## Background
A university lab studies how fiddler crabs walk and find their way home. It needs a small eight-legged walking robot, with three hobby-servo joints in each leg, to try its steering methods on a real floor. Students assemble, repair and alter it with hand tools. Two are needed a year.

## Goals
- Walk sideways and lengthways on a flat, dry indoor floor, covering 2 m in a minute and stepping over a 20 mm cable.
- Carry 0.4 kg of sensors on its back, both walking and resting.
- Take up and hold the crab's wide stance, within a floor area 0.8 m square.
- Swing each leg 50° away from the body's middle and 15° toward it, and raise its upper segment from level to 90°.
- Let the foot's angle be set by hand, from 45° to 70° inward, and hold it in walking.
- Let a student take off a damaged leg in ten minutes, with the other legs left in place.

## Constraints
- At most 3.5 kg without the sensors.
- The animal data fix the leg segments, in mm from joint to joint, front pair to rear: upper 172, 202, 202, 160; lower 188, 215, 188, 125; foot 102, 132, 132, 125.
- The lab's bench unit holds the computer, the stop button and a 6 V supply. It offers two outlets, each fused at 35 A, and two I2C lines, on 2 m tethers. The robot may draw 105 W in walking.
- It may sink to the floor when power is cut.
- A middle-priced product: cost matters, but less than easy repair.
- The maker is a small prototype workshop with bench tools. It can order printing, machining, casting, sheet work, moulding, circuit boards and catalogue parts from outside.

The designer's answer:

## What the feet ask of the servos
I budget 2.87 kg for the robot. With the sensors that is 3.27 × 9.81 = 32.1 N. The servos' continuous rating, taken as a third of stall, decides most of what follows.

The gait steps two legs while six carry, so an even share is 32.1 / 6 = 5.35 N a foot. With the feet drawn in to between 110 and 182 mm from the lift axis at mid-stride, the worst lift joint holds 5.35 × 0.182 = 0.97 N m for three quarters of the time, or 0.84 N m rms. The knee of that leg has a lever of about 170 mm and asks 0.79. A servo that stalls at 2.6 N m on 6 V is rated 0.87, only 3% over the lift's 0.84, and falls short at the weight now likely, as the check below shows.

The swing axis is upright, so the weight asks no torque of it. Dragging a foot with friction of 0.5 asks 2.7 N × 0.202 m = 0.55 N m, so a lighter servo, with 1.75 N m stall and 0.58 rated, will do there at that weight. At 3.3 kg dragging asks 0.61, which is too much until the reach shrinks to the 145 mm called for below: 3.03 × 0.165 = 0.50.

| Choice | Taken | Alternative | Why it loses |
|---|---|---|---|
| Gait | six feet carry | four carry, four step | 8 N a foot, 1.03 N m rms at the lift, over 0.87 |
| Lift and knee servos | 2.6 N m stall | the swing servo everywhere | rated 0.58 against 0.84 needed |
| Second hip servo | under the first | beyond it | lift axis about 54 mm from the swing axis, not 20 |
| Joint support | horn and opposite bearing | horn alone | all side load bends the servo's shaft |
| Frame | bent aluminium sheet and tube | printed nylon | about a fortieth of the stiffness at the same section |

## Two axes in one hip
The swing servo stands upright in a cradle fixed to its lugs. A fixed yoke holds its horn above and a bearing below, and the case turns with the leg. The lift servo hangs beneath, its axis 48 mm below the swing servo's lugs, which leaves 55 mm between the middle legs' forks and the floor.

The swing cradle has a wall on one side only. Its inboard corner turns on a 22.3 mm radius, and the yoke's web stands 22 mm from the axis. With the wall toward the robot's middle, that corner moves away from the web during the large outward swing. This needs two hands of cradle, both from one blank.

## Holding each servo from both sides
A sideways 2.7 N at the longest foot, 317 mm from the knee, gives 0.86 N m across the joint. Horn plate and bearing are 47 mm apart, so each takes 18 N. The bearing is a flanged 3 × 8 × 4, pressed into the fork from outside and screwed to the servo's rear pivot.

## A thigh that straddles the hip
Raised to 90°, the femur passes the yoke's top, 67 mm above the lift axis. Its plates therefore stay 45.7 mm apart for the first 70 mm, then step in to 22 mm over channel webs. At a hip pitch of 60 mm, parallel waists have 35 mm between their plates; straight plates would leave 11.

Both horns sit on the near plate, which takes the lift torque alone at first. At its slots, stall gives 2,600 × 12 / 1,455 = 21 MPa. The short femurs have one web, the long ones two.

## Tubes set the lengths
Struts and shins are one 12 × 1 mm tube, cut to six lengths, so the crab's shin proportions cost only saw settings. Both ends are reamed to 10.2 mm for turned spigots. Two M2.5 screws in 2.6 mm holes clamp each joint and hold its angle to half a degree.

The longest strut carries 5.35 N at 270 mm, or 1.44 N m. That is about 22 MPa at its cross holes.

The most heavily stressed folded sheet is the tibia bracket. At knee stall, 2.3 N m over its 24 × 2 mm fold is 144 MPa. At the screws beside the fold, where 18.6 mm of width remains, it can reach 185. 5052-H32 yields at 160 to 190, so a stalled knee may bend the bracket slightly. Before release it must go to 2.5 mm sheet, which brings the 185 down to about 119; the model still has 2 mm.

## A foot that is set and clamped
A clevis squeezes the blade holder's 9 mm eye with an M3 bolt. At 1 N m the bolt pulls about 1.7 kN. Two faces at 3.3 mm mean radius and friction of 0.14 then hold 1.6 N m, against at most 6.05 × 0.132 = 0.8 at a likely 3.3 kg.

## Pieces for two robots a year
Nothing here can repay a tool. Sheet pieces are laser-cut and, where they need it, folded with inside radii of one thickness, and their accurate holes are made in jigs. Clinch nuts carry threads in thin sheet, 5 mm or more from an edge.

| Pieces | Material | Process |
|---|---|---|
| Side plates, 3 mm | 5052-H32 | laser, drill, tap |
| Panels, femur plates and webs, 1.5 mm | 5052-H32 | laser, fold, jig drilling |
| Clamp discs, 1.5 mm | 5052-H32 | laser |
| Yokes, cradles, tibia brackets, 2 mm | 5052-H32 | laser, fold, jig drilling; cradles also tapped |
| Hubs, ankle clevises | 6061-T6 | turning; clevises also milled |
| Struts, tibia tubes | 6061-T6 | sawn, reamed, cross-drilled |
| Blade holders, blades | 7075-T6 | laser; holders also faced and tapped |
| Driver boards | FR4 | ordered |

Servos, horns, bearings, screws and connectors are bought.

## Power and leads
Two driver boards hang under the end panels, each with twelve locking headers. If all its servos stall, a board takes 4 × 2.3 + 8 × 3.2 = 34.8 A, just inside the outlet's fuse. Each bank of six takes 17.4 A behind a 20 A fuse. A jumper gives the rear board its own address.

Leads hang in loops past the joints and are tied to the side plate's lower edge before their plugs. The four cords are tied to the bottom panel and trail between the rear feet.

## Building it and changing a leg
1. Press nuts, standoffs and bearings into the loose pieces, at the workshop; the rest takes only hand tools.
2. Screw the panels between the side plates, then add the inner hubs and struts.
3. Build each leg aside: hip, near femur plate, webs, finished tibia, far plate.
4. Push the leg into its strut and fit two cross screws.
5. Fit the boards from below, plug in the leads and tie them.

To remove a leg, cut one tie, pull three plugs and undo two screws.

## Check against the brief

| Target | Result | Verdict |
|---|---|---|
| 2 m in a minute | 14 mm in 0.32 s, both sideways and lengthways, or 2.6 m a minute | to be tested |
| 20 mm cable | foot rises 28 mm, but only at mid-step; above 20 mm for 16 of its 56 mm | missed unless the cable lies there; to be tested |
| 0.4 kg, walking | 0.84 N m rms against 0.87 at the budgeted weight, but 0.95 at a likely 3.3 kg | missed at 3.3 kg |
| 0.4 kg, resting | 4.54 N × 0.182 m = 0.83 N m at 3.3 kg, feet drawn in, against 0.87 | to be tested |
| Wide stance in 0.8 m square | about 720 mm wide, under 600 long | met |
| Holding the wide stance | one foot is raised, so 4.6 N × 0.277 m = 1.3 N m, over 0.87 | missed, except briefly or on a prop |
| Swing 50° out, 15° in | 60° and 20° | met only with the thigh lowered and the neighbouring legs moved clear |
| Raise to 90° | 102° | met, one joint at a time |
| Foot set by hand and held | blade starts 8.5 mm from the bolt, clear of the clevis's corners at 6.5; 1.6 N m against 0.8 | 45° to 70° met; hold to be tested |
| Leg off in ten minutes | two screws, three plugs, one tie | to be tested |
| 3.5 kg | 2.87 kg budgeted, about 3.3 kg likely | to be weighed |
| Segment lengths | as given | met |
| 6 V, 35 A outlets | about 9 A each if walking takes the full 105 W, 34.8 A if all stall | met in walking; a full stall has almost no margin and is to be tested |
| 105 W | allows 17.5 A over two boards; not yet measured | to be tested |
| Cost | | not costed; prices and hours to be added up before release |

The lift servos are the weak spot. With screws, nuts and leads, the pieces as drawn come to about 3.3 kg, more than I budgeted. The same sum then gives 0.95 N m rms, and 0.89 at the knee, both over the rating, so the reach must shrink. With levers of at most 145 mm at both joints at mid-stride it gives 6.05 × 0.145 × 0.866 = 0.76. For that the body must also walk higher, since at its present height a foot set at 45° overloads the second pair's knees. I keep these servos because larger ones would add weight at 16 joints.

Legs can also meet their neighbours, or their own yoke when both raised and swung. There are no outside stops, so the controller must keep them apart, and it starts the legs one by one to spare the supply. Without power the robot sinks onto its hips.

To cross a cable, a foot must rise past 20 mm before it goes forward and stay up until it is across, which may slow the walk. The wide stance needs a stand under the side plates, clear of the leads and cords, that takes the weight while it is held, and the lab's consent to that.

The model that follows has none of this yet. Release waits for both, and for the new walking pose and step to be worked out within the joints' ranges for every foot angle from 45° to 70°, and tested with 0.4 kg aboard.

design.py (build123d, millimetres) builds the pieces and their assembly, and ends with product, the parts list, where each made piece names the folder of its shop programs. Its other words: bodies: what moves as one, the first standing still; joins: how the copies of a body hold; joints: a tree, each at 0 in the pose drawn; cables: drawn only; order: each copy with the way it comes from, and how far; show: about six seconds of the product at work; yearly: how many are made in a year; spec: the ratings, loads, sizes and flows of such a product; drives: what moves each axis; tools: tool points with their payload; balances: it walks, flies, swims or balances. Part 1 of 2:

FILE: design.py
"""An eight-legged research walker with three servos a leg. The spine runs along y, the legs reach out along x."""
import math
from collections import defaultdict

from build123d import *


# ---- Sheet and holes; every inside bend radius is one thickness
THICK, THIN = 2, 1.5
M2, M2_5, M3 = 2, 2.5, 3
CLEAR_M2, CLEAR_M2_5, CLEAR_M3 = 2.2, 2.7, 3.2
EDGE_RADIUS, LEAD_IN = 1, 0.5
CLINCH_HOLE, CLINCH_DROP = 4.2, 6.2  # M2.5 clinch nuts carry the threads in thin sheet, clear of a channel's bend
CLINCH_EDGE = 5  # from a clinch nut's centre to the sheet's edge; its maker asks for 4.8
CHANNEL_DEPTH = CLINCH_DROP + CLINCH_EDGE

# ---- Standard 40 x 20 servo: output along z, underside of the lugs at z = 0, long end toward -x
SERVO_LENGTH, SERVO_WIDTH, SERVO_TOP, SERVO_BOTTOM, SERVO_MIDDLE = 40.4, 20, 10, -26.7, -10.1
LUG_SPAN, LUG_THICK, LUG_PITCH_X, LUG_PITCH_Y, LUG_WASHER, LUG_SCREW = 54.5, 2.5, 49.5, 10, 0.5, 6
COLLAR_D, COLLAR_TOP, SPLINE_D, SPLINE_ROOT, SPLINE_TEETH, SPLINE_TOP, SPLINE_BORE = 13, 11.6, 5.9, 5.4, 25, 15.4, 4.8
OUTPUT_FOOT, LEAD_X, LEAD_Z = 9.6, 12, -22.7
PIVOT_D, PIVOT_Z, PIVOT_DEPTH = 4.6, -27.1, 7  # the servo's rear pivot
HORN_D, HORN_TOP, HORN_THICK, HORN_CIRCLE, HORN_SEAT = 24, 17, 3, 17, 16.5
SERVOS = {"swing": "Servo", "lift": "Lift servo", "knee": "Knee servo"}  # lift and knee carry the weight and share the stronger type
STALL = {"swing": (1.75, 2.3), "lift": (2.6, 3.2), "knee": (2.6, 3.2)}  # N m and A on the 6 V rail; the makers rate them at 6.8 and 7.4 V
BEARING_D, BEARING_WIDTH, BEARING_FLANGE_D, BEARING_FLANGE = 8, 4, 9.5, 0.9  # F693ZZ idler
BEARING_SEAT, SEAT_LEAD_IN = BEARING_D - 0.01, 0.3  # reamed N7, a snug fit; the flange and the idler screw locate the bearing
IDLER_FACE = PIVOT_Z - BEARING_WIDTH + BEARING_FLANGE  # outer face of a fork on the idler's side

# ---- Spine
SPINE_Z, PANEL_WIDTH, PANEL_LENGTH, PANEL_PITCH = 131, 60, 61, 77
SIDE_THICK = 3  # a full thread for the hubs' screws
WINDOW_WIDTH, WINDOW_LENGTH, WINDOW_HOLES = 20, 41, (10, 51)
CORNER_HOLES = (48, 50)  # drawn in clear of the bends
FLANGE_PITCH = 19
FLANGE_SCREWS = (-FLANGE_PITCH, 0)
SPINE_LENGTH, SPINE_DEPTH, SPINE_END_DEPTH, SPINE_TAPER = 2 * PANEL_PITCH + PANEL_LENGTH, 37, 28, 35
TOP_SCREWS_Y = (-PANEL_PITCH, FLANGE_PITCH - PANEL_PITCH, -FLANGE_PITCH, 0, PANEL_PITCH - FLANGE_PITCH, PANEL_PITCH)
BOTTOM_SCREWS_Y = (0, FLANGE_PITCH)
HIP_PITCH, END_HUB_Z, MIDDLE_HUB_Z = 60, -11, -17
END_TIE_Y, MIDDLE_TIE_Y, TIE_HOLE_UP = 96, 42, 4  # holes near a side plate's lower edge, where each leg's leads are tied

# ---- Tubes and hubs
TUBE_D, TUBE_WALL, CROSS_AT = 12, 1, 5
CROSS_HOLE = 2.6  # close on its screws, which so clock the tube to half a degree either way
TUBE_SEAT, TUBE_SEAT_DEPTH = 10.2, 11  # both ends are reamed H7, so that the spigots don't rock
HUB_D, HUB_FLANGE, HUB_CIRCLE, SPIGOT_D, SPIGOT_LENGTH = 22, 2.5, 17, TUBE_SEAT - 0.04, 10
PILOT_D, PILOT_LENGTH, PILOT_HOLE = 6, 1.5, 6.2

# ---- Hip
FORK_WIDTH, YOKE_REACH, STRUT_Z = 24, 24, -1
CRADLE_LENGTH, CRADLE_FACE, CRADLE_GAP, CRADLE_BOTTOM = 55, 14, 41, -26
CRADLE_WALL = CRADLE_FACE - THICK / 2
GRID_X, GRID_Y, GRID_ROWS, LEG_PLANE = 11, 12, 5, CRADLE_BOTTOM / 2
JOINING_ROWS = (GRID_X, 2 * GRID_X)  # the two rows of the grid that take screws, from a cradle's middle
REAR_TAB_Z, REAR_TAB_END, REAR_TAB_RELIEF = IDLER_FACE + THIN + 1, -7, 1  # the knee cradle's rear tabs run 1 clear of the femur's fork and joggle
FOOT_FLANGE_Z, FOOT_FLANGE_FROM, FOOT_FLANGE_WIDTH = -34, 5, 26
LIFT_OFFSET, DISC_D, DISC_HOLE = -2 * SERVO_MIDDLE, 22, 6.4  # the two cradles' middles lie one above the other

# ---- Femur
WEB_LENGTH, WEB_WIDTH, WEB_TOP, WEB_HOLE, WEB_HOLE_PITCH = 42, 22, 11, 10, 13
WEB_SCREW_PITCH, WEB_SCREW_Y = WEB_LENGTH / 2 - CLINCH_EDGE, WEB_TOP - CLINCH_DROP  # drawn in from the web's ends for the clinch nuts
WEB_MARGIN, WEB_GAP = 1.5, 0.5
JOGGLE_AT, JOGGLE_ANGLE, JOGGLE = 70, 55, (HORN_TOP - IDLER_FACE - THIN - WEB_WIDTH) / 2
JOGGLE_RUN = JOGGLE / math.tan(math.radians(JOGGLE_ANGLE))
WEB_START = JOGGLE_AT + JOGGLE_RUN + WEB_MARGIN
SLOT_FROM, SLOT_TO, SLOT_WIDTH, SLOT_Y = 22, 60, 3.5, 5

# ---- Tibia and foot
BRACKET_FROM, BRACKET_END, BRACKET_DROP, BRACKET_CORNER = 16, 41.5, HUB_CIRCLE / 2 + CLINCH_EDGE, 3
CLEVIS_BOLT, CLEVIS_LENGTH, CLEVIS_FLATS, CLEVIS_SLOT, CLEVIS_ROOT, CLEVIS_CHAMFER = 9, 13.5, 10, 5.05, 2, 1
HOLDER_THICK, HOLDER_EYE, HOLDER_LENGTH, BLADE_SCREWS = 5, 9, 38, (13.5, 32)
BLADE_FROM, BLADE_WIDTH, BLADE_POINT, BLADE_TIP, BLADE_EYE, BLADE_EYE_D = 8.5, 11, 30, 3, 24, 2

# ---- Lengths of the legs, pair by pair from the near end
STRUTS = {"Front strut": 28, "Middle strut": 39, "Rear strut": 23}
FEMURS = {"Front femur plate": (172, 1), "Middle femur plate": (202, 2), "Rear femur plate": (160, 1)}  # between axes, webs
TIBIAS = {"Short tibia tube": 72, "Tibia tube": 135, "Long tibia tube": 162}
BLADES = {"Front blade": 102, "Middle blade": 132, "Rear blade": 125}  # ankle bolt to tip
PAIRS = {
    1: ("Front strut", "Front femur plate", "Tibia tube", "Front blade"),
    2: ("Middle strut", "Middle femur plate", "Long tibia tube", "Middle blade"),
    3: ("Middle strut", "Middle femur plate", "Tibia tube", "Middle blade"),
    4: ("Rear strut", "Rear femur plate", "Short tibia tube", "Rear blade"),
}

# ---- Stance: swing toward +y, femur above level, ankle bend, foot above the floor; the knee follows from these
STANCE = {
    ("right", 2): (-8, 67, -57, 0), ("right", 3): (12, 60, -42, 0), ("left", 2): (-26, 83, -50, 0), ("left", 3): (0, 73, -46, 0),
    ("right", 1): (-31, 52, -55, 0), ("right", 4): (50, 44, -61, 0), ("left", 1): (-49, 74, -46, 0), ("left", 4): (46, 72, -75, 43),
}
# Within these ranges a leg can meet its neighbour, or its yoke when it is both raised and swung; the controller keeps them apart
SWING_IN, SWING_OUT, LIFT_RANGE, KNEE_RANGE = 20, 60, (0, 102), (-142, -30)

# ---- Driver boards under the end panels, and their connectors
BOARD_WIDTH, BOARD_LENGTH, BOARD_THICK, BOARD_WINDOW, BOARD_CORNER, STANDOFF = 55, 60, 1.6, (21, 42), 2, 10
STRIP_X, BRIDGE_Y = (BOARD_WIDTH + BOARD_WINDOW[0]) / 4, (BOARD_LENGTH + BOARD_WINDOW[1]) / 4  # middles of the board's four sides
PIN_PITCH, PIN_SIDE, PIN_HOLE, PIN_TAIL, PIN_OUT = 2.54, 0.64, 1, 3, 6
HEADER_DEPTH, HEADER_BASE, HEADER_HEIGHT, HEADER_WALL, HEADER_HOLE, HEADER_RAMP = 5.8, 3.2, 11.7, 1, 1.2, 0.5  # Molex KK 254
PLUG_BODY = (8.2, 4.8, 12.8)
MIDDLE_COLUMN, END_COLUMN, HEADER_PITCH, HEADER_TURN = 15.3, 22.6, 8.7, 90  # a column of three headers for each leg
HEADER_ROWS = {axis: -k * HEADER_PITCH for k, axis in enumerate(SERVOS)}
HEADERS = [(side * x, y) for side in (1, -1) for x in (MIDDLE_COLUMN, END_COLUMN) for y in HEADER_ROWS.values()]
FUSES, FUSE_PINS, FUSE_HOLE, HOLDER_BODY = [(side * STRIP_X, 8.2) for side in (1, -1)], (9.92, 3.4), 1.8, (16, 6.7, 7.4)  # Keystone 3568
FUSE_BODY, FUSE_BLADE, FUSE_BLADE_PITCH = (10.9, 3.8, 8.8), (2.8, 0.8, 7), 8.1  # ISO 8820-3 type F
# A socket's width, depth, height and floor, and how far its plug stands out
POWER_AT, POWER_PITCH, POWER_HOLE, POWER_BODY = (-STRIP_X, 16.6), 7.2, 4.5, (15.5, 8.1, 16, 8, 8)  # XT60
BUS_AT, BUS_PITCH, BUS_PINS, BUS_HOLE, BUS_BODY = (21.5, 16), 2, 4, 0.75, (9.9, 4.5, 6, 2, 4)  # JST PH
BUS_COUPLER_BODY = (12.5, 6, 16, 8, 8)  # JST SM
ADDRESS_AT = (17, BRIDGE_Y)
STRAND_D, STRAND_AT, BLACK_LEAD_D, POWER_CORD_D, BUS_CORD_D = 1.2, 0.7, 2.4, 4.2, 3
TWIST_D, TIE_WIDTH, TIE_THICK = STRAND_D + 2 * STRAND_AT, 2.5, 1

ABOVE, BELOW = (Align.CENTER, Align.CENTER, Align.MIN), (Align.CENTER, Align.CENTER, Align.MAX)
LUGS = [(i * LUG_PITCH_X / 2, j * LUG_PITCH_Y / 2) for i in (-1, 1) for j in (-1, 1)]
REAR_TAB_HOLES = [(i * (CRADLE_LENGTH + CRADLE_GAP) / 4, LUG_PITCH_Y / 2) for i in (-1, 1)]
SIDE_SCREWS = [(y, -CLINCH_DROP) for y in TOP_SCREWS_Y] + [(y, CLINCH_DROP - SPINE_DEPTH) for y in BOTTOM_SCREWS_Y]
HUBS = {pair: ((pair - 2.5) * HIP_PITCH, END_HUB_Z if pair in (1, 4) else MIDDLE_HUB_Z) for pair in PAIRS}
TAPER_FROM = SPINE_LENGTH / 2 - SPINE_TAPER  # where a side plate's lower edge starts to rise
TAPER_ANGLE = math.degrees(math.atan2(SPINE_DEPTH - SPINE_END_DEPTH, SPINE_TAPER))
TIE_EDGES = {  # on a side plate's lower edge, with y into the plate
    pair: Pos(end * TAPER_FROM, -SPINE_DEPTH) * Rot(0, 0, end * slope) * Pos(end * (y - TAPER_FROM), 0)
    for pair, end, y, slope in ((1, -1, END_TIE_Y, TAPER_ANGLE), (2, -1, MIDDLE_TIE_Y, 0), (3, 1, MIDDLE_TIE_Y, 0), (4, 1, END_TIE_Y, TAPER_ANGLE))
}


# ======== Sketches that several pieces share
def bent_section(corners, thickness):
    """Section of a bent strip, from the corners of its middle line."""
    with BuildSketch() as section:
        with BuildLine():
            FilletPolyline(*corners, radius=1.5 * thickness)
        trace(line_width=thickness)
    return section.sketch


def channel_section(width):
    x, top = (width - THIN) / 2, -THIN / 2
    return bent_section([(-x, -CHANNEL_DEPTH), (-x, top), (x, top), (x, -CHANNEL_DEPTH)], THIN)


def fork_holes():
    """Window for the horn's screw, which is also the idler bearing's seat, and the horn's two screw holes."""
    with BuildSketch() as holes:
        Circle(BEARING_SEAT / 2)
        with GridLocations(0, HORN_CIRCLE, 1, 2):
            Circle(CLEAR_M2 / 2)
    return holes.sketch


def seat_rims(part):
    """The edges of a fork's bearing seats, level by level from below."""
    return part.edges().filter_by(GeomType.CIRCLE).filter_by(lambda edge: math.isclose(edge.radius, BEARING_SEAT / 2)).group_by(Axis.Z)


def hub_holes(start_angle, d=CLINCH_HOLE):
    with BuildSketch() as holes:
        Circle(PILOT_HOLE / 2)
        with PolarLocations(HUB_CIRCLE / 2, 2, start_angle):
            Circle(d / 2)
    return holes.sketch


def spline_section(play=0):
    with BuildSketch() as section:
        radii = (SPLINE_D / 2 + play, SPLINE_ROOT / 2 + play)
        Polygon(*[Vector(radii[k % 2], 0).rotate(Axis.Z, k * 180 / SPLINE_TEETH) for k in range(2 * SPLINE_TEETH)], align=None)
    return section.sketch


def femur_slots():
    with BuildSketch() as slots:
        with Locations(((SLOT_FROM + SLOT_TO) / 2, 0)), GridLocations(0, 2 * SLOT_Y, 1, 2):
            RectangleRounded(SLOT_TO - SLOT_FROM, SLOT_WIDTH, EDGE_RADIUS)
    return slots.sketch


def holder_outline():
    with BuildSketch() as outline:
        Circle(HOLDER_EYE / 2)
        Rectangle(HOLDER_LENGTH, HOLDER_EYE / 2, align=(Align.MIN, Align.MAX))
        fillet(outline.vertices().filter_by_position(Axis.X, 1, HOLDER_LENGTH), EDGE_RADIUS)
    return outline.sketch


def web_centres(webs):
    return [WEB_START + WEB_LENGTH / 2 + k * (WEB_LENGTH + WEB_GAP) for k in range(webs)]


def web_end(webs):
    return web_centres(webs)[-1] + WEB_LENGTH / 2


def femur_corners(length, webs):
    """Middle line of a femur plate, seen on its edge."""
    waist_end = web_end(webs) + WEB_MARGIN
    end, waist = THIN / 2, THIN / 2 - JOGGLE
    return [(-FORK_WIDTH / 2, end), (JOGGLE_AT, end), (JOGGLE_AT + JOGGLE_RUN, waist), (waist_end, waist), (waist_end + JOGGLE_RUN, end), (length + FORK_WIDTH / 2, end)]


# ======== Spine
def make_side_plate():
    """Lies flat: x along the spine, y up, the top edge at y = 0."""
    end = SPINE_LENGTH / 2
    with BuildPart() as plate:
        with BuildSketch() as outline:
            Polygon((end, 0), (-end, 0), (-end, -SPINE_END_DEPTH), (-TAPER_FROM, -SPINE_DEPTH), (TAPER_FROM, -SPINE_DEPTH), (end, -SPINE_END_DEPTH), align=None)
            fillet(outline.vertices(), EDGE_RADIUS)
            with Locations(*SIDE_SCREWS):
                Circle(CLEAR_M2_5 / 2, mode=Mode.SUBTRACT)
            with Locations(*HUBS.values()):
                add(hub_holes(45, M2_5), mode=Mode.SUBTRACT)
            with Locations(*[edge * Pos(0, TIE_HOLE_UP) for edge in TIE_EDGES.values()]):
                Circle(CLEAR_M3 / 2, mode=Mode.SUBTRACT)
        extrude(amount=SIDE_THICK)
    return plate.part


def make_spine_panel():
    with BuildPart() as panel:
        with BuildSketch(Plane.XZ):
            add(channel_section(PANEL_WIDTH))
        extrude(amount=PANEL_LENGTH / 2, both=True)
        with BuildSketch():
            RectangleRounded(WINDOW_WIDTH, WINDOW_LENGTH, EDGE_RADIUS)
            with GridLocations(*WINDOW_HOLES, 2, 2):
                Circle(CLEAR_M3 / 2)
            with GridLocations(*CORNER_HOLES, 2, 2):
                Circle(CLINCH_HOLE / 2)
        extrude(amount=-THIN, mode=Mode.SUBTRACT)
        with BuildSketch(Plane.YZ):
            with Locations(*[(y, -CLINCH_DROP) for y in FLANGE_SCREWS]):
                Circle(CLINCH_HOLE / 2)
        extrude(amount=PANEL_WIDTH / 2, both=True, mode=Mode.SUBTRACT)
    return panel.part


def make_tube_hub():
    with BuildPart() as hub:
        Cylinder(HUB_D / 2, HUB_FLANGE, align=ABOVE)
        Cylinder(SPIGOT_D / 2, HUB_FLANGE + SPIGOT_LENGTH, align=ABOVE)
        Cylinder(PILOT_D / 2, PILOT_LENGTH, align=BELOW)
        ends = hub.edges().filter_by(GeomType.CIRCLE).sort_by(Axis.Z)
        chamfer([ends[0], ends[-1]], LEAD_IN)
        with BuildSketch():
            with PolarLocations(HUB_CIRCLE / 2, 4):
                Circle(CLEAR_M2_5 / 2)
        extrude(amount=HUB_FLANGE, mode=Mode.SUBTRACT)
        with Locations(Location((0, 0, HUB_FLANGE + CROSS_AT), (0, 90, 0))):
            Cylinder(M2_5 / 2, TUBE_D, mode=Mode.SUBTRACT)
    return hub.part


def make_tube(length):
    """A strut or a tibia, cross-drilled at both ends."""
    with BuildPart() as tube:
        with BuildSketch():
            Circle(TUBE_D / 2)
            Circle(TUBE_D / 2 - TUBE_WALL, mode=Mode.SUBTRACT)
        extrude(amount=length)
        with Locations((0, 0, 0), (0, 0, length)):
            Cylinder(TUBE_SEAT / 2, 2 * TUBE_SEAT_DEPTH, mode=Mode.SUBTRACT)
        with Locations(*[Location((0, 0, z), (0, 90, 0)) for z in (CROSS_AT, length - CROSS_AT)]):
            Cylinder(CROSS_HOLE / 2, 2 * TUBE_D, mode=Mode.SUBTRACT)
    return tube.part


# ======== Hip
def make_hip_yoke():
    """About the swing axis, at the swing servo's heights; the web is at -x."""
    nose, web, top, bottom = FORK_WIDTH / 2, THICK / 2 - YOKE_REACH, HORN_TOP + THICK / 2, IDLER_FACE + THICK / 2
    with BuildPart() as yoke:
        with BuildSketch(Plane.XZ):
            add(bent_section([(nose, top), (web, top), (web, bottom), (nose, bottom)], THICK))
        extrude(amount=FORK_WIDTH / 2, both=True)
        with BuildSketch():
            Circle(nose)
            Rectangle(YOKE_REACH, FORK_WIDTH, align=(Align.MAX, Align.CENTER))
            add(fork_holes(), mode=Mode.SUBTRACT)
        extrude(amount=-IDLER_FACE, both=True, mode=Mode.INTERSECT)
        with BuildSketch(Plane.YZ.offset(-YOKE_REACH)):
            with Locations((0, STRUT_Z)):
                add(hub_holes(45))
                add(hub_holes(135))
        extrude(amount=THICK, mode=Mode.SUBTRACT)
        chamfer(seat_rims(yoke)[0], SEAT_LEAD_IN)
    return yoke.part


def cradle_blank():
    """A wall along the servo's +y side, with a tab under each lug; x = 0 is the servo's middle. The tabs are tapped for the lug screws"""
    with BuildPart() as cradle:
        with BuildSketch(Plane.YZ):
            add(bent_section([(CRADLE_WALL, CRADLE_BOTTOM), (CRADLE_WALL, -THICK / 2), (-SERVO_WIDTH / 2, -THICK / 2)], THICK))
        extrude(amount=CRADLE_LENGTH / 2, both=True)
        Box(CRADLE_GAP, 2 * CRADLE_FACE, 2 * THICK, align=BELOW, mode=Mode.SUBTRACT)
        with BuildSketch():
            with Locations(*LUGS):
                Circle(M3 / 2)
        extrude(amount=-THICK, mode=Mode.SUBTRACT)
    return cradle.part


def make_servo_cradle(hole=CLEAR_M2_5):
    """The lift servo's cradle, with a grid of holes in its wall."""
    with BuildPart() as cradle:
        add(cradle_blank())
        with BuildSketch(Plane.XZ):
            with Locations((0, LEG_PLANE)), GridLocations(GRID_X, GRID_Y, GRID_ROWS, 2):
                Circle(hole / 2)
        extrude(amount=-CRADLE_FACE, mode=Mode.SUBTRACT)
    return cradle.part


def make_knee_cradle():
    """The grid is tapped, and a rear tab frames each end of the servo."""
    tab, rear, bend_from = (CRADLE_LENGTH - CRADLE_GAP) / 2, REAR_TAB_Z + THICK / 2, REAR_TAB_Z + 2 * THICK
    with BuildPart() as cradle:
        add(make_servo_cradle(M2_5))
        with Locations(*[(i * (CRADLE_GAP / 2 - REAR_TAB_RELIEF + tab), 0, bend_from + REAR_TAB_RELIEF) for i in (-1, 1)]):
            Box(2 * tab, 2 * CRADLE_FACE, 2 * THICK, align=BELOW, mode=Mode.SUBTRACT)
        with BuildSketch(Plane.YZ.offset(CRADLE_GAP / 2), Plane.YZ.offset(-CRADLE_LENGTH / 2)):
            add(bent_section([(CRADLE_WALL, bend_from + REAR_TAB_RELIEF), (CRADLE_WALL, rear), (REAR_TAB_END, rear)], THICK))
        extrude(amount=tab)
        with BuildSketch(Plane.XY.offset(REAR_TAB_Z)):
            with Locations(*REAR_TAB_HOLES):
                Circle(CLEAR_M2_5 / 2)
        extrude(amount=THICK, mode=Mode.SUBTRACT)
    return cradle.part


def make_swing_cradle():
    """A plain wall, with a foot flange at its outboard (+x) end, under which the lift cradle hangs."""
    foot = FOOT_FLANGE_Z + THICK / 2
    with BuildPart() as cradle:
        add(cradle_blank())
        with BuildSketch(Plane.YZ.offset(FOOT_FLANGE_FROM)):
            add(bent_section([(CRADLE_WALL, CRADLE_BOTTOM), (CRADLE_WALL, foot), (CRADLE_FACE - FOOT_FLANGE_WIDTH, foot)], THICK))
        extrude(amount=CRADLE_LENGTH / 2 - FOOT_FLANGE_FROM)
        with BuildSketch(Plane.XY.offset(FOOT_FLANGE_Z)):
            with Locations(*[(x, 0) for x in JOINING_ROWS]), GridLocations(0, GRID_Y, 1, 2):
                Circle(CLINCH_HOLE / 2)
        extrude(amount=THICK, mode=Mode.SUBTRACT)
    return cradle.part


def make_mirrored_swing_cradle():
    with BuildPart() as cradle:
        add(mirror(make_swing_cradle(), Plane.XZ, mode=Mode.PRIVATE))
    return cradle.part


def make_clamp_disc():
    with BuildPart() as disc:
        with BuildSketch():
            Circle(DISC_D / 2)
            Circle(DISC_HOLE / 2, mode=Mode.SUBTRACT)
            with GridLocations(0, HORN_CIRCLE, 1, 2):
                Circle(CLEAR_M2 / 2, mode=Mode.SUBTRACT)
        extrude(amount=THIN)
    return disc.part


# ======== Femur
def make_femur_plate(length, webs):
    """From the lift axis along x to the knee; the inner face of both ends at z = 0, the waist joggled toward -z."""
    with BuildPart() as plate:
        with BuildSketch(Plane.XZ):
            add(bent_section(femur_corners(length, webs), THIN))
        extrude(amount=FORK_WIDTH / 2, both=True)
        with BuildSketch():
            with Locations((length / 2, 0)):
                SlotCenterToCenter(length, FORK_WIDTH)
            with Locations((0, 0), (length, 0)):
                add(fork_holes(), mode=Mode.SUBTRACT)
            add(femur_slots(), mode=Mode.SUBTRACT)
            with Locations(*[(x, 0) for x in web_centres(webs)]), GridLocations(WEB_SCREW_PITCH, 2 * WEB_SCREW_Y, 3, 2):
                Circle(CLEAR_M2_5 / 2, mode=Mode.SUBTRACT)
        extrude(amount=2 * JOGGLE, both=True, mode=Mode.INTERSECT)
        chamfer(seat_rims(plate)[-1], SEAT_LEAD_IN)
    return plate.part


def make_femur_web():
    """A channel along y, its back at z = 0."""
    with BuildPart() as web:
        with BuildSketch(Plane.XZ):
            add(channel_section(WEB_WIDTH))
        extrude(amount=WEB_LENGTH / 2, both=True)
        with GridLocations(0, WEB_HOLE_PITCH, 1, 3):
            Hole(WEB_HOLE / 2)
        with BuildSketch(Plane.YZ):
            with Locations((0, -CLINCH_DROP)), GridLocations(2 * WEB_SCREW_PITCH, 0, 2, 1):
                Circle(CLINCH_HOLE / 2)
        extrude(amount=WEB_WIDTH / 2, both=True, mode=Mode.SUBTRACT)
    return web.part


# ======== Tibia and foot
def make_tibia_bracket():
    """x from the knee along the tube, z toward the cradle's face."""
    top, end = CRADLE_FACE + THICK / 2, BRACKET_END - THICK / 2
    with BuildPart() as bracket:
        with BuildSketch(Plane.XZ):
            add(bent_section([(BRACKET_FROM, top), (end, top), (end, -BRACKET_DROP)], THICK))
        extrude(amount=FORK_WIDTH / 2, both=True)
        fillet(bracket.edges().filter_by(Axis.X).group_by(Axis.Z)[0], BRACKET_CORNER)
        with Locations(*[(x - SERVO_MIDDLE, 0) for x in JOINING_ROWS]), GridLocations(0, GRID_Y, 1, 2):
            Hole(CLEAR_M2_5 / 2)
        with BuildSketch(Plane.YZ.offset(BRACKET_END)):
            add(hub_holes(90))
        extrude(amount=-THICK, mode=Mode.SUBTRACT)
    return bracket.part


def make_ankle_clevis():
    """Along z from the shoulder that meets the tube; bolt and cross screws lie along x."""
    with BuildPart() as clevis:
        Cylinder(TUBE_D / 2, CLEVIS_LENGTH, align=ABOVE)
        Cylinder(SPIGOT_D / 2, SPIGOT_LENGTH, align=BELOW)
        chamfer(clevis.edges().filter_by(GeomType.CIRCLE).sort_by(Axis.Z)[0], LEAD_IN)
        chamfer(clevis.edges().filter_by(GeomType.CIRCLE).sort_by(Axis.Z)[-1], CLEVIS_CHAMFER)
        with BuildSketch(Plane.XY.offset(CLEVIS_ROOT)):
            Rectangle(2 * TUBE_D, 2 * TUBE_D)
            Rectangle(CLEVIS_FLATS, 2 * TUBE_D, mode=Mode.SUBTRACT)
            Rectangle(CLEVIS_SLOT, 2 * TUBE_D)
        extrude(amount=CLEVIS_LENGTH, mode=Mode.SUBTRACT)
        with BuildSketch(Plane.YZ):
            with Locations((0, CLEVIS_BOLT)):
                Circle(CLEAR_M3 / 2)
            with Locations((0, -CROSS_AT)):
                Circle(M2_5 / 2)
        extrude(amount=TUBE_D, both=True, mode=Mode.SUBTRACT)
    return clevis.part


def make_blade_holder():
    """An eye about the ankle bolt (z), and a bar along x whose edge at y = 0 carries the blade."""
    with BuildPart() as holder:
        with BuildSketch():
            add(holder_outline())
            Circle(CLEAR_M3 / 2, mode=Mode.SUBTRACT)
        extrude(amount=HOLDER_THICK / 2, both=True)
        with Locations(*[Location((x, 0, 0), (90, 0, 0)) for x in BLADE_SCREWS]):
            Hole(M2_5 / 2, HOLDER_EYE)
    return holder.part


def make_blade(reach):
    """Along x, which counts from the ankle bolt; the tip is blunt."""
    side, tip, shoulder = BLADE_WIDTH / 2, BLADE_TIP / 2, reach - BLADE_POINT
    with BuildPart() as blade:
        with BuildSketch() as outline:
            with BuildLine():
                flank = Line((BLADE_FROM, side), (shoulder, side))
                TangentArc(flank @ 1, (reach, tip), tangent=(1, 0))
                mirror(about=Plane.XZ)
                Line((reach, tip), (reach, -tip))
                Line((BLADE_FROM, side), (BLADE_FROM, -side))
            make_face()
            fillet(outline.vertices().group_by(Axis.X)[-1], EDGE_RADIUS)
            with Locations(*[(x, 0) for x in BLADE_SCREWS]):
                Circle(CLEAR_M2_5 / 2, mode=Mode.SUBTRACT)
            with Locations((reach - BLADE_EYE, 0)):
                Circle(BLADE_EYE_D / 2, mode=Mode.SUBTRACT)
        extrude(amount=THICK)
    return blade.part


# ======== Driver board
def make_driver_board():
    """Sockets and fuses stand on +z, which faces the floor; the logic lies on the back. It has the panel's window"""
    with BuildPart() as board:
        with BuildSketch():
            RectangleRounded(BOARD_WIDTH, BOARD_LENGTH, BOARD_CORNER)
            RectangleRounded(*BOARD_WINDOW, EDGE_RADIUS, mode=Mode.SUBTRACT)
            with GridLocations(*CORNER_HOLES, 2, 2):
                Circle(CLEAR_M2_5 / 2, mode=Mode.SUBTRACT)
            with Locations(*HEADERS), GridLocations(0, PIN_PITCH, 1, 3):
                Circle(HEADER_HOLE / 2, mode=Mode.SUBTRACT)
            with Locations(*FUSES), GridLocations(*FUSE_PINS, 2, 2):
                Circle(FUSE_HOLE / 2, mode=Mode.SUBTRACT)
            with Locations(ADDRESS_AT), GridLocations(0, PIN_PITCH, 1, 2):
                Circle(PIN_HOLE / 2, mode=Mode.SUBTRACT)
            with Locations(POWER_AT), GridLocations(POWER_PITCH, 0, 2, 1):
                Circle(POWER_HOLE / 2, mode=Mode.SUBTRACT)
            with Locations(BUS_AT), GridLocations(BUS_PITCH, 0, BUS_PINS, 1):
                Circle(BUS_HOLE / 2, mode=Mode.SUBTRACT)
        extrude(amount=BOARD_THICK)
    return board.part


# ======== Bought parts, to their catalogue sizes
def make_servo_case():
    """The brass eyelets in the lugs, which take the screws' clamping force, are drawn as part of the case"""
    with BuildPart() as case:
        with BuildSketch(Plane.XY.offset(SERVO_BOTTOM)):
            with Locations((SERVO_MIDDLE, 0)):
                RectangleRounded(SERVO_LENGTH, SERVO_WIDTH, EDGE_RADIUS)
        extrude(amount=SERVO_TOP - SERVO_BOTTOM)
        chamfer(case.edges().group_by(Axis.Z)[-1], 0.8)
        with BuildSketch(Plane.XY.offset(-3), Plane.XY.offset(LEAD_Z + 2)):  # seams between lid, middle and floor
            with Locations((SERVO_MIDDLE, 0)):
                Rectangle(SERVO_LENGTH, SERVO_WIDTH)
                RectangleRounded(SERVO_LENGTH - 0.5, SERVO_WIDTH - 0.5, EDGE_RADIUS, mode=Mode.SUBTRACT)
        extrude(amount=0.3, mode=Mode.SUBTRACT)
        with BuildSketch():
            with Locations((SERVO_MIDDLE, 0)):
                RectangleRounded(LUG_SPAN, SERVO_WIDTH, 1.6)
                with Locations(*LUGS):
                    Circle(CLEAR_M3 / 2, mode=Mode.SUBTRACT)
        extrude(amount=LUG_THICK)
        with BuildSketch(Plane.XZ):  # ribs on the lugs
            with Locations((SERVO_MIDDLE, LUG_THICK)):
                Trapezoid(LUG_SPAN - 2, 2.5, 23, align=(Align.CENTER, Align.MIN))
        extrude(amount=0.6, both=True)
        with Locations((SERVO_MIDDLE - 3, 0, SERVO_TOP)):  # gear cover
            Box(24, COLLAR_D - 1, 1, align=ABOVE)
        Cylinder(COLLAR_D / 2, COLLAR_TOP, align=ABOVE)
        with Locations((0, 0, OUTPUT_FOOT)):
            Cylinder(SPLINE_D / 2 + 0.05, COLLAR_TOP, align=ABOVE, mode=Mode.SUBTRACT)
        with Locations((LEAD_X, 0, LEAD_Z)):  # grommet of the lead
            Box(5, 6, 3.5, align=(Align.MAX, Align.CENTER, Align.CENTER))
        with Locations((SERVO_MIDDLE, 0, SERVO_BOTTOM)), GridLocations(SERVO_LENGTH - 4, SERVO_WIDTH - 4, 2, 2):  # sunk case screws
            Box(4, 4, 2, align=ABOVE, mode=Mode.SUBTRACT)
            with Locations((0, 0, 0.6)):
                Cylinder(1.6, 1.4, align=ABOVE)
        with Locations((0, 0, PIVOT_Z)):
            Cone(PIVOT_D / 2, PIVOT_D / 2 + 1, 1, align=ABOVE)  # its flank leads the yoke's bearing in
            Cylinder(M3 / 2, PIVOT_DEPTH, align=ABOVE, mode=Mode.SUBTRACT)
    return case.part


def make_servo_output():
    with BuildPart() as output:
        with Locations((0, 0, OUTPUT_FOOT)):
            Cylinder(SPLINE_D / 2, COLLAR_TOP - OUTPUT_FOOT, align=ABOVE)
        with BuildSketch(Plane.XY.offset(COLLAR_TOP)):
            add(spline_section())
        extrude(amount=SPLINE_TOP - COLLAR_TOP)
        with Locations((0, 0, SPLINE_TOP)):
            Hole(M3 / 2, SPLINE_BORE)
    return output.part


def make_servo_horn():
    with BuildPart() as horn:
        with Locations((0, 0, HORN_TOP)):
            Cylinder(HORN_D / 2, HORN_THICK, align=BELOW)
            chamfer(horn.edges().filter_by(GeomType.CIRCLE), 0.3)
            Cylinder(4.5, HORN_TOP - COLLAR_TOP - 0.3, align=BELOW)
            CounterBoreHole(CLEAR_M3 / 2, 3.25, HORN_TOP - HORN_SEAT)
            with GridLocations(0, HORN_CIRCLE, 1, 2):
                Hole(M2 / 2)
        with BuildSketch(Plane.XY.offset(SPLINE_TOP)):
            add(spline_section(0.02))
        extrude(amount=COLLAR_TOP - SPLINE_TOP, mode=Mode.SUBTRACT)
    return horn.part


def make_bearing_inner_ring():
    with BuildPart() as ring:
        Cylinder(PIVOT_D / 2, BEARING_WIDTH, align=ABOVE)
        Hole(M3 / 2)
    return ring.part


def make_bearing_outer_ring():
    """The flange is at the top. Balls and shields are drawn as part of this ring"""
    with BuildPart() as ring:
        Cylinder(BEARING_D / 2, BEARING_WIDTH, align=ABOVE)
        with Locations((0, 0, BEARING_WIDTH)):
            Cylinder(BEARING_FLANGE_D / 2, BEARING_FLANGE, align=BELOW)
        Hole(PIVOT_D / 2 + 0.03)
        with Locations((0, 0, 0), (0, 0, BEARING_WIDTH)):
            Cylinder(3.4, 0.6, mode=Mode.SUBTRACT)
    return ring.part


def make_cap_screw(d, length):
    """ISO 4762."""
    head, key = {M2: (3.8, 1.5), M2_5: (4.5, 2), M3: (5.5, 2.5)}[d]
    with BuildPart() as screw:
        Cylinder(head / 2, d, align=ABOVE)
        chamfer(screw.edges().sort_by(Axis.Z)[-1], d / 10)
        Cylinder(d / 2, length, align=BELOW)
        with BuildSketch(Plane.XY.offset(d)):
            RegularPolygon(key / 2, 6, major_radius=False)
        extrude(amount=-0.55 * d, mode=Mode.SUBTRACT)
    return screw.part


def make_button_screw(d, length):
    """ISO 7380."""
    head, height, key = {M2_5: (4.7, 1.4, 1.5), M3: (5.7, 1.65, 2)}[d]
    with BuildPart() as screw:
        Cone(head / 2, 0.7 * key, height, align=ABOVE)
        Cylinder(d / 2, length, align=BELOW)
        with BuildSketch(Plane.XY.offset(height)):
            RegularPolygon(key / 2, 6, major_radius=False)
        extrude(amount=-0.6 * height, mode=Mode.SUBTRACT)
    return screw.part


def make_pan_screw(d, length, washer=0):
    """ISO 7045, with a captive ISO 7089 M3 washer if one is given."""
    head, height = {M2_5: (5, 2.1), M3: (5.6, 2.4)}[d]
    with BuildPart() as screw:
        with Locations((0, 0, washer)):
            Cylinder(head / 2, height, align=ABOVE)
            chamfer(screw.edges().sort_by(Axis.Z)[-1], 1.1)
            Cylinder(d / 2, length, align=BELOW)
        if washer:
            Cylinder(3.5, washer, align=ABOVE)
        with Locations((0, 0, washer + height)), PolarLocations(0, 2, angular_range=180):
            Box(d, 0.7, 1.4, align=BELOW, mode=Mode.SUBTRACT)
    return screw.part


def make_lock_nut():
    """ISO 10511 M3."""
    with BuildPart() as nut:
        with BuildSketch():
            RegularPolygon(5.5 / 2, 6, major_radius=False)
        extrude(amount=2.4)
        with Locations((0, 0, 2.4)):
            Cone(2.6, 2.2, 1.6, align=ABOVE)
        Hole(M3 / 2)
    return nut.part


def make_clinch_nut():
    """M2.5; the shank points to -z. The sheet is pressed into its knurl and undercut, which are left out"""
    with BuildPart() as nut:
        Cylinder(3.15, 1.5, align=ABOVE)
        Cylinder(CLINCH_HOLE / 2, 0.9, align=BELOW)
        Hole(M2_5 / 2)
    return nut.part


def make_standoff():
    """M2.5, tapped through, flush with the sheet at z = 0. It is clinched in by a sunk hexagon head and an undercut, which are left out"""
    with BuildPart() as standoff:
        Cylinder(CLINCH_HOLE / 2, STANDOFF, align=ABOVE)
        Hole(M2_5 / 2)
    return standoff.part


def make_cable_tie(width, grip, bundle):
    """Closed round so much sheet below z = 0, and round a bundle above it that runs along y."""
    height = grip + bundle
    with BuildPart() as tie:
        with BuildSketch(Plane.XZ):
            with Locations((0, height / 2 - grip)):
                RectangleRounded(width + 2 * TIE_THICK, height + 2 * TIE_THICK, 1.5 * TIE_THICK)
                RectangleRounded(width, height, TIE_THICK / 2, mode=Mode.SUBTRACT)
        extrude(amount=TIE_WIDTH / 2, both=True)
        with Locations((0, 0, bundle + TIE_THICK / 2)):
            Box(5, 4.7, 3.6, align=ABOVE)
    return tie.part


def make_cord_tie():
    """Through two holes of the bottom panel, round a power cord and a bus cord."""
    return make_cable_tie(WINDOW_HOLES[0] - TIE_THICK, THIN, POWER_CORD_D + BUS_CORD_D)


def make_lead_tie():
    """Through a hole of a side plate, round its lower edge and a leg's three leads."""
    return make_cable_tie(2 * TWIST_D, TIE_HOLE_UP - math.sqrt(CLEAR_M3**2 - TIE_WIDTH**2) / 2, TWIST_D + BLACK_LEAD_D)


def lock_ramp(y, z, way):
    """Seen along x: the ramp of a friction lock, on a face at y."""
    with BuildSketch() as ramp:
        Polygon(*[(y, z - 1), (y + way * HEADER_RAMP, z), (y, z + 1)][::way], align=None)
    return ramp.sketch


def make_servo_header():
    """Signal, supply and ground along +x. The wall at -y keys the plug, and its ramp locks it."""
    with BuildPart() as header:
        Box(3 * PIN_PITCH, HEADER_DEPTH, HEADER_BASE, align=ABOVE)
        with Locations((0, (HEADER_WALL - HEADER_DEPTH) / 2, 0)):
            Box(2 * PIN_PITCH, HEADER_WALL, HEADER_HEIGHT, align=ABOVE)
        with BuildSketch(Plane.YZ):
            add(lock_ramp(HEADER_WALL - HEADER_DEPTH / 2, HEADER_HEIGHT - 2, 1))
        extrude(amount=PIN_PITCH, both=True)
        with Locations((0, 0, -PIN_TAIL)), GridLocations(PIN_PITCH, 0, 3, 1):
            Box(PIN_SIDE, PIN_SIDE, PIN_TAIL + HEADER_BASE + PIN_OUT, align=ABOVE)
    return header.part


def make_servo_plug():
    """Its ribs straddle the header's wall, so that it goes on neither turned round nor one pin off."""
    length, thick, height = PLUG_BODY
    back = HEADER_WALL + HEADER_RAMP - HEADER_DEPTH / 2
    with BuildPart() as plug:
        with Locations((0, back + thick / 2, 0)):
            Box(length, thick, height, align=ABOVE)
        with Locations((0, back, 0)), GridLocations(length - 1, 0, 2, 1):
            Box(1, HEADER_WALL + HEADER_RAMP, height / 2, align=(Align.CENTER, Align.MAX, Align.MIN))
        with BuildSketch(Plane.YZ):
            add(lock_ramp(back, HEADER_HEIGHT - HEADER_BASE - 3, -1))
        extrude(amount=PIN_PITCH, both=True)
        with GridLocations(PIN_PITCH, 0, 3, 1):
            Box(PIN_SIDE, PIN_SIDE, PIN_OUT + 1, align=ABOVE, mode=Mode.SUBTRACT)
    return plug.part


def make_address_pins():
    with BuildPart() as pins:
        with Locations((0, 0, -PIN_TAIL)), GridLocations(0, PIN_PITCH, 1, 2):
            Box(PIN_SIDE, PIN_SIDE, PIN_TAIL + PIN_PITCH + PIN_OUT, align=ABOVE)
    return pins.part


def make_address_bar():
    with BuildPart() as bar:
        Box(PIN_PITCH, 2 * PIN_PITCH, PIN_PITCH, align=ABOVE)
        with GridLocations(PIN_PITCH, 0, 2, 1):  # where the strip snaps
            Box(PIN_PITCH / 4, PIN_PITCH / 4, PIN_PITCH, rotation=(0, 0, 45), align=ABOVE, mode=Mode.SUBTRACT)
        add(make_address_pins(), mode=Mode.SUBTRACT)
    return bar.part


def make_address_jumper():
    with BuildPart() as jumper:
        Box(PIN_PITCH, 2 * PIN_PITCH, PIN_OUT + 2.5, align=ABOVE)
        with GridLocations(0, PIN_PITCH, 1, 2):
            Box(PIN_SIDE, PIN_SIDE, PIN_OUT + 1, align=ABOVE, mode=Mode.SUBTRACT)
    return jumper.part


def make_fuse():
    with BuildPart() as fuse:
        Box(*FUSE_BODY, align=ABOVE)
        with GridLocations(FUSE_BLADE_PITCH, 0, 2, 1):
            Box(*FUSE_BLADE, align=BELOW)
    return fuse.part


def make_fuse_holder():
    with BuildPart() as holder:
        Box(*HOLDER_BODY, align=ABOVE)
        with Locations((0, 0, HOLDER_BODY[2])):
            add(make_fuse(), mode=Mode.SUBTRACT)
        with GridLocations(*FUSE_PINS, 2, 2):
            Cylinder(FUSE_HOLE / 2 - 0.1, PIN_TAIL, align=BELOW)
    return holder.part


def keyed_section(width, depth):
    with BuildSketch() as section:
        Rectangle(width, depth)
        chamfer(section.vertices().group_by(Axis.X)[0], depth / 4)
    return section.sketch


def make_coupler(body):
    """A shrouded, keyed socket with walls of 0.6; its cord comes in at z = 0."""
    width, depth, height, floor, _ = body
    with BuildPart() as coupler:
        extrude(keyed_section(width, depth), amount=height)
        with BuildSketch(Plane.XY.offset(floor)):
            add(keyed_section(width - 1.2, depth - 1.2))
        extrude(amount=height, mode=Mode.SUBTRACT)
    return coupler.part


def make_socket(body, pins, pitch, hole):
    """The same with pins, for a board."""
    with BuildPart() as socket:
        add(make_coupler(body))
        with GridLocations(pitch, 0, pins, 1):
            Cylinder(hole / 2 - 0.1, PIN_TAIL, align=BELOW)
    return socket.part


def make_plug(body):
    """The mate of such a socket; its shoulder is at z = 0."""
    width, depth, height, floor, grip = body
    with BuildPart() as plug:
        extrude(keyed_section(width - 1.2, depth - 1.2), amount=floor - height)
        extrude(keyed_section(width, depth), amount=grip)
    return plug.part


# ======== Where every copy goes, on which link, and in which order
PLACES, BODIES, JOINS, DRIVES = defaultdict(list), defaultdict(list, spine=[]), [], []
SPINE = Pos(0, 0, SPINE_Z)
OVER = Rot(180, 0, 0)
ALONG_X = Location(Plane.YZ)  # turns a piece's z onto x

# These screws come with a dry patch of thread lock, so that none runs onto the servos' cases
FRAME_SCREW, LONG_FRAME_SCREW, CRADLE_SCREW, BOARD_SCREW, HORN_SCREW, LONG_HORN_SCREW, CENTRE_SCREW, SERVO_SCREW, BRACKET_SCREW = (
    f"{kind} screw, thread lock" for kind in ("Frame", "Long frame", "Cradle", "Board", "Horn", "Long horn", "Horn centre", "Lug", "Bracket")
)
# Lug and bracket screws go into tapped sheet at 0.3 N m: 500 to 600 N, a third of what its thread bears; a stalled servo adds under 100 N


def point(frame, x=0, y=0, z=0):
    return list((frame * Pos(x, y, z)).position)


def way(frame, x=0, y=0, z=0):
    return list(((frame * Pos(x, y, z)).position - frame.position).normalized())


def fit(piece, link, *places, side=(0, 0, 1), travel=15):
    """Adds copies of a piece to a link, and gives the step that puts them in from that side of the piece."""
    first = len(PLACES[piece]) + 1
    PLACES[piece] += places
    copies = [f"{piece}-{first + k}" for k in range(len(places))]
    BODIES[link] += copies
    return {"put": copies, "from": way(places[0], *side), "travel": travel}


def together(step, other):
    return {**step, "put": step["put"] + other["put"]}


def join(step, onto, how):
    JOINS.extend([copy, onto, how] for copy in step["put"])
    return step


def aside(step, *pressed):
    """That piece gets what is pressed into it while it is still loose and can lie on an anvil, and then goes in."""
    name = f"{step['put'][0]} with inserts"
    return [{"group": name, "steps": [step, *pressed]}, {**step, "put": [f"@{name}"]}]


def clinch_nuts(step, link, row):
    return join(fit("Clinch nut", link, *row, travel=3), step["put"][0], "press")


def clinch(step, link, *rows):
    return aside(step, *[clinch_nuts(step, link, row) for row in rows])


def flange_nuts(channel, width, places):
    """A row on the inside of each flange of a channel."""
    return [[channel * Pos(side * (width / 2 - THIN), y, -CLINCH_DROP) * Rot(0, -90 * side, 0) for y in places] for side in (-1, 1)]


def behind(screws, grip):
    return [screw * OVER * Pos(0, 0, grip) for screw in screws]


def hub_screws(face, angle=0):
    """Two of a hub's four holes, at that angle to its cross hole."""
    return [face * Rot(0, 0, angle) * Pos(i * HUB_CIRCLE / 2, 0, HUB_FLANGE) for i in (-1, 1)]


def cross_screws(link, tube, *heights):
    """Two opposite screws at each of these places clamp a tube's wall onto its spigot."""
    return [fit(FRAME_SCREW, link, *[tube * Pos(0, 0, z) * Rot(0, 0, angle) * Rot(0, 90, 0) * Pos(0, 0, TUBE_D / 2) for z in heights]) for angle in (0, 180)]


def idler(servo, fixed, moving, fork):
    """A flanged bearing, pressed into the fork by its outer ring."""
    seat = servo * Pos(0, 0, PIVOT_Z) * OVER
    return together(join(fit("Idler bearing outer ring", moving, seat), fork["put"][0], "press"), fit("Idler bearing inner ring", fixed, seat))


def idler_screw(servo, fixed):
    """Holds the inner ring on the servo's rear pivot, whose plastic locks the screw."""
    return fit("Idler screw", fixed, servo * Pos(0, 0, PIVOT_Z - BEARING_WIDTH) * OVER)


def horn_screws(link, horn, grip):
    return fit(LONG_HORN_SCREW if grip > THICK else HORN_SCREW, link, *[horn * Pos(0, i * HORN_CIRCLE / 2, HORN_TOP + grip) for i in (-1, 1)])


def grid_places(cradle, end):
    """The four holes at one end of a cradle's face, on its inside, with z toward the servo."""
    return [cradle * Pos(end * x, CRADLE_FACE - THICK, LEG_PLANE + j * GRID_Y / 2) * Rot(90, 0, 0) for x in JOINING_ROWS for j in (-1, 1)]

class Leg:
    """The frames of one leg. Every horn of a lift or knee servo faces -y, so "up" is +y on the right and -y on the left in their frames."""

    def __init__(self, side, pair):
        self.name, self.pair, self.hand = f"{side} {pair}", pair, 1 if side == "right" else -1
        self.strut_piece, self.plate_piece, self.tube_piece, self.blade_piece = PAIRS[pair]
        self.hip_link, self.femur_link, self.tibia_link = (f"{self.name} {link}" for link in ("hip", "femur", "tibia"))
        self.swing, self.lift, self.ankle, self.raised = STANCE[side, pair]
        self.femur_length, self.webs = FEMURS[self.plate_piece]
        self.tibia_length = BRACKET_END + HUB_FLANGE + TIBIAS[self.tube_piece] + CLEVIS_BOLT
        self.middle = 1 if pair <= 2 else -1  # the way to the robot's middle, along y
        hand = self.hand
        self.root = SPINE * Pos(hand * (PANEL_WIDTH / 2 + SIDE_THICK), *HUBS[pair]) * Rot(0, 0, 90 - 90 * hand)
        self.tie = SPINE * Pos(hand * (PANEL_WIDTH + SIDE_THICK) / 2, 0, 0) * ALONG_X * TIE_EDGES[pair] * Rot(90, 0, 90)
        self.yoke = self.root * Pos(2 * HUB_FLANGE + STRUTS[self.strut_piece] + YOKE_REACH, 0, -STRUT_Z)
        self.hip = self.yoke * Rot(0, 0, hand * self.swing)
        self.swing_servo = self.hip * Rot(0, 0, 180)
        self.lift_servo = self.hip * Pos(LIFT_OFFSET, hand * LEG_PLANE, FOOT_FLANGE_Z - CRADLE_FACE) * Rot(hand * 90, 0, 0)
        self.femur = self.lift_servo * Rot(0, 0, hand * self.lift)
        self.knee_horn = self.femur * Pos(self.femur_length, 0, 0)
        self.knee = self.knee_angle(self.knee_horn.position.Z - self.raised)
        self.knee_servo = self.knee_horn * Rot(0, 0, hand * self.knee + 180)
        self.tibia = self.knee_horn * Rot(0, 0, hand * self.knee) * Pos(0, 0, LEG_PLANE) * Rot(-hand * 90, 0, 0)
        self.foot = self.tibia * Pos(self.tibia_length, 0, 0) * Rot(0, -self.ankle, 0)

    def knee_angle(self, drop):
        """The bend at which the lower edge of the blade's tip lies so far below the knee."""
        tips = [Vector(self.tibia_length, 0) + Vector(BLADES[self.blade_piece], face).rotate(Axis.Z, self.ankle) for face in (0, THICK)]
        return max(-math.degrees(math.asin(drop / tip.length) + math.atan2(tip.Y, tip.X)) for tip in tips) - self.lift

    def cradle(self, servo, side):
        return servo * Pos(SERVO_MIDDLE, 0, 0) * Rot(0, 0, 90 - 90 * side)

    def fit_servo(self, axis, servo, cradle_side, horn, fixed, moving):
        kind, (stall, _) = SERVOS[axis], STALL[axis]
        unit = together(fit(f"{kind} case", fixed, servo, side=(0, -cradle_side, 0), travel=30), fit(f"{kind} output", moving, horn))
        DRIVES.append({"joint": f"{self.name} {axis}", "by": unit["put"], "rated": round(stall / 3, 2), "peak": stall, "speed": 300})
        return [
            unit,
            fit(SERVO_SCREW, fixed, *[servo * Pos(SERVO_MIDDLE + x, y, LUG_THICK) for x, y in LUGS]),
            fit("Servo horn", moving, horn, travel=6),
            fit(CENTRE_SCREW, moving, horn * Pos(0, 0, HORN_SEAT)),
        ]

    def strut_frames(self):
        """The hub on the side plate and the hub on the yoke, each with x through its screws, and the tube between them."""
        inner = self.root * ALONG_X * Rot(0, 0, 90 - 45 * self.hand)
        outer = inner * Pos(0, 0, 2 * HUB_FLANGE + STRUTS[self.strut_piece]) * OVER
        return inner, outer, inner * Pos(0, 0, HUB_FLANGE)

    def strut_steps(self):
        inner, _, tube = self.strut_frames()
        steps = [fit("Tube hub", "spine", inner, travel=5), fit(FRAME_SCREW, "spine", *hub_screws(inner))]
        return steps + [fit(self.strut_piece, "spine", tube), *cross_screws("spine", tube, CROSS_AT)]

    def hip_steps(self):
        wall, hub = self.hand * self.middle, self.strut_frames()[1]
        lift_cradle = self.cradle(self.lift_servo, self.hand)
        joining, on_yoke = grid_places(lift_cradle, self.hand), hub_screws(hub, 45 - 45 * self.middle)  # the lower nut keeps away from the cradle's wall
        cradle = fit("Swing cradle" if wall > 0 else "Mirrored swing cradle", self.hip_link, self.hip * Pos(-SERVO_MIDDLE, 0, 0))
        steps = clinch(cradle, self.hip_link, behind(joining, 2 * THICK))
        *servo, centre_screw = self.fit_servo("swing", self.swing_servo, -wall, self.yoke, self.hip_link, "spine")
        yoke = fit("Hip yoke", "spine", self.yoke, side=(-1, 0, 0), travel=40)
        pressed = clinch_nuts(yoke, "spine", behind(on_yoke, HUB_FLANGE + THICK)), idler(self.swing_servo, self.hip_link, "spine", yoke)
        steps += [*servo, *aside(yoke, *pressed), centre_screw, horn_screws("spine", self.yoke, THICK), idler_screw(self.swing_servo, self.hip_link)]
        steps += [fit("Tube hub", "spine", hub, travel=5), fit(LONG_FRAME_SCREW, "spine", *on_yoke)]
        steps += [fit("Servo cradle", self.hip_link, lift_cradle, side=(0, -1, 0)), fit(CRADLE_SCREW, self.hip_link, *joining)]
        return steps + self.fit_servo("lift", self.lift_servo, self.hand, self.femur, self.hip_link, self.femur_link)

    def tibia_steps(self):
        link, cradle, length = self.tibia_link, self.cradle(self.knee_servo, -self.hand), TIBIAS[self.tube_piece]
        face = self.tibia * Pos(BRACKET_END, 0, 0) * ALONG_X
        screws, on_bracket, tube = grid_places(cradle, self.hand), hub_screws(face, 90), face * Pos(0, 0, HUB_FLANGE)
        bolt = tube * Pos(0, 0, length + CLEVIS_BOLT) * Rot(0, 90 * -self.hand, 0) * Pos(0, 0, CLEVIS_FLATS / 2)
        steps = [fit("Knee cradle", link, cradle), *clinch(fit("Tibia bracket", link, self.tibia, travel=30), link, behind(on_bracket, HUB_FLANGE + THICK))]
        steps += [fit(BRACKET_SCREW, link, *behind(screws, 2 * THICK)), fit("Tube hub", link, face, travel=5), fit(LONG_FRAME_SCREW, link, *on_bracket)]
        steps += self.fit_servo("knee", self.knee_servo, -self.hand, self.knee_horn, link, self.femur_link)
        clevis = fit("Ankle clevis", link, tube * Pos(0, 0, length))
        steps += [fit(self.tube_piece, link, tube), clevis, *cross_screws(link, tube, CROSS_AT, length - CROSS_AT)]
        # The ankle's bolt is drawn up to 1 N m: 1.7 kN, under its nut's proof load of 1.9, which clamps 1.5 N m or more, twice what walking asks
        # The ankle is set by hand, 40 to 75 degrees inward; it is drawn as set, with no joint
        return steps + [
            join(fit("Blade holder", link, self.foot * Rot(90, 0, 0), side=(1, 0, 0)), clevis["put"][0], "clamp"),
            fit("Ankle bolt", link, bolt, travel=20),
            fit("Lock nut", link, *behind([bolt], CLEVIS_FLATS)),
            fit(self.blade_piece, link, self.foot),
            fit(LONG_FRAME_SCREW, link, *[self.foot * Pos(x, 0, THICK) for x in BLADE_SCREWS]),
        ]

    def femur_steps(self):
        link, centres = self.femur_link, web_centres(self.webs)
        near, far = self.femur * Pos(0, 0, HORN_TOP), self.femur * Pos(0, 0, IDLER_FACE + THIN) * OVER
        screws_x = [x + i * WEB_SCREW_PITCH for x in centres for i in (-1, 1)]
        steps = [fit(self.plate_piece, link, near), fit("Clamp disc", link, near * Pos(0, 0, THIN)), horn_screws(link, self.femur, 2 * THIN)]
        for x in centres:
            web = near * Pos(x, self.hand * WEB_TOP, -JOGGLE - WEB_WIDTH / 2) * Rot(-self.hand * 90, 0, 90)
            steps += clinch(fit("Femur web", link, web), link, *flange_nuts(web, WEB_WIDTH, (-WEB_SCREW_PITCH, WEB_SCREW_PITCH)))
        steps.append(fit(FRAME_SCREW, link, *[near * Pos(x, self.hand * WEB_SCREW_Y, THIN - JOGGLE) for x in screws_x]))
        steps += [{"group": self.tibia_link, "steps": self.tibia_steps()}, {"put": [f"@{self.tibia_link}"], "from": way(far, z=1), "travel": 50}]
        plate = fit(self.plate_piece, link, far, travel=20)
        pivots = (self.lift_servo, self.hip_link), (self.knee_servo, self.tibia_link)
        steps += [horn_screws(link, self.knee_horn, THIN), *aside(plate, *[idler(*pivot, link, plate) for pivot in pivots])]
        steps.append(fit(FRAME_SCREW, link, *[far * Pos(x, -self.hand * WEB_SCREW_Y, THIN - JOGGLE) for x in screws_x]))
        return steps + [idler_screw(*pivot) for pivot in pivots]

    def steps(self):
        """The leg is built aside, then pushed into its strut."""
        outward = Vector(way(self.root, x=1))
        path = [list(outward * (SPIGOT_LENGTH + 2)), list(Vector(way(self.hip, x=1)) * 80)]
        built = [{"group": self.name, "steps": self.hip_steps() + self.femur_steps()}, {"put": [f"@{self.name}"], "path": path}]
        return built + cross_screws("spine", self.strut_frames()[2], STRUTS[self.strut_piece] - CROSS_AT)

    def joints(self):
        swing_range = sorted((self.middle * SWING_IN, -self.middle * SWING_OUT))
        rows = [
            ("swing", "spine", self.hip_link, self.hip, swing_range, self.swing),
            ("lift", self.hip_link, self.femur_link, self.femur, LIFT_RANGE, self.lift),
            ("knee", self.femur_link, self.tibia_link, self.knee_horn, KNEE_RANGE, self.knee),
        ]
        return [
            {"name": f"{self.name} {axis}", "type": "hinge", "on": on, "moves": moves, "at": point(frame), "axis": way(frame, z=self.hand), "range": [round(end - now, 1) for end in ends]}
            for axis, on, moves, frame, ends, now in rows
        ]


LEGS = [Leg(*key) for key in STANCE]
END_PANELS = {-1: SPINE * Pos(0, -PANEL_PITCH, 0) * Rot(0, 0, 180), 1: SPINE * Pos(0, PANEL_PITCH, 0)}
BOTTOM_PANEL = SPINE * Pos(0, 0, -SPINE_DEPTH) * OVER
BOARDS = {end: panel * Pos(0, 0, -STANDOFF) * Rot(0, 180, 0) for end, panel in END_PANELS.items()}
TIES = {end: BOTTOM_PANEL * Pos(0, -end * WINDOW_HOLES[1] / 2, 0) for end in BOARDS}
CORNERS = GridLocations(*CORNER_HOLES, 2, 2).local_locations


def spine_steps():
    """The end panels' standoffs carry the boards, and those of the middle one take the payload's screws."""
    right, left = (SPINE * Pos(x, 0, 0) * ALONG_X for x in (PANEL_WIDTH / 2, -PANEL_WIDTH / 2 - SIDE_THICK))
    steps = [fit("Side plate", "spine", left)]
    for place in (SPINE, *END_PANELS.values(), BOTTOM_PANEL):
        panel = fit("Spine panel", "spine", place, side=(0, 0, 1))
        group, put = clinch(panel, "spine", *flange_nuts(place, PANEL_WIDTH, FLANGE_SCREWS))
        if place is not BOTTOM_PANEL:
            group["steps"].append(join(fit("Standoff", "spine", *[place * corner * OVER for corner in CORNERS], side=(0, 0, -1)), panel["put"][0], "press"))
        steps += [group, put]
    steps += [fit(LONG_FRAME_SCREW, "spine", *[left * Pos(*hole) * OVER for hole in SIDE_SCREWS]), fit("Side plate", "spine", right)]
    return steps + [fit(LONG_FRAME_SCREW, "spine", *[right * Pos(*hole, SIDE_THICK) for hole in SIDE_SCREWS])]


def on_board(end, spot, height=0, turn=0):
    return BOARDS[end] * Pos(*spot, BOARD_THICK + height) * Rot(0, 0, turn)


def board_steps(end):
    """A board goes in from below, and comes out again, with the rest of the robot left as it is.
    Power and bus plugs, fuses and the jumper hold by their contacts' springs and pull off by hand, for which "press" stands"""
    name, soldered, plugged = "front board" if end < 0 else "rear board", [fit("Driver board", "spine", BOARDS[end])], []
    mates = [
        ("Servo header", "Servo plug", "snap", HEADERS, HEADER_BASE, HEADER_TURN),
        ("Fuse holder", "Fuse", "press", FUSES, HOLDER_BODY[2], 0),
        ("Power socket", "Power plug", "press", [POWER_AT], POWER_BODY[2], 0),
        ("Bus socket", "Bus plug", "press", [BUS_AT], BUS_BODY[2], 0),
        ("Address header", "Address jumper" if end > 0 else None, "press", [ADDRESS_AT], PIN_PITCH, 0),
    ]
    for socket, plug, how, spots, seat, turn in mates:
        soldered.append(join(fit(socket, "spine", *[on_board(end, spot, 0, turn) for spot in spots]), soldered[0]["put"][0], "solder"))
        if plug:
            plugged.append(fit(plug, "spine", *[on_board(end, spot, seat, turn) for spot in spots], travel=10))
            JOINS.extend([*pair, how] for pair in zip(plugged[-1]["put"], soldered[-1]["put"]))
    soldered[-1] = together(soldered[-1], fit("Address header bar", "spine", on_board(end, ADDRESS_AT)))
    steps = [{"group": name, "steps": soldered}, {"put": [f"@{name}"], "from": way(BOARDS[end], z=1), "travel": 40}]
    return [*steps, fit(BOARD_SCREW, "spine", *[BOARDS[end] * Pos(0, 0, BOARD_THICK) * corner for corner in CORNERS]), *plugged]


def tie_step(piece, place, onto):
    return {"put": join(fit(piece, "spine", place), onto, "tie")["put"], "in_place": "tied"}


ORDER = spine_steps() + [step for leg in LEGS for step in leg.strut_steps()] + [step for leg in LEGS for step in leg.steps()]
ORDER += [step for end in BOARDS for step in board_steps(end)]
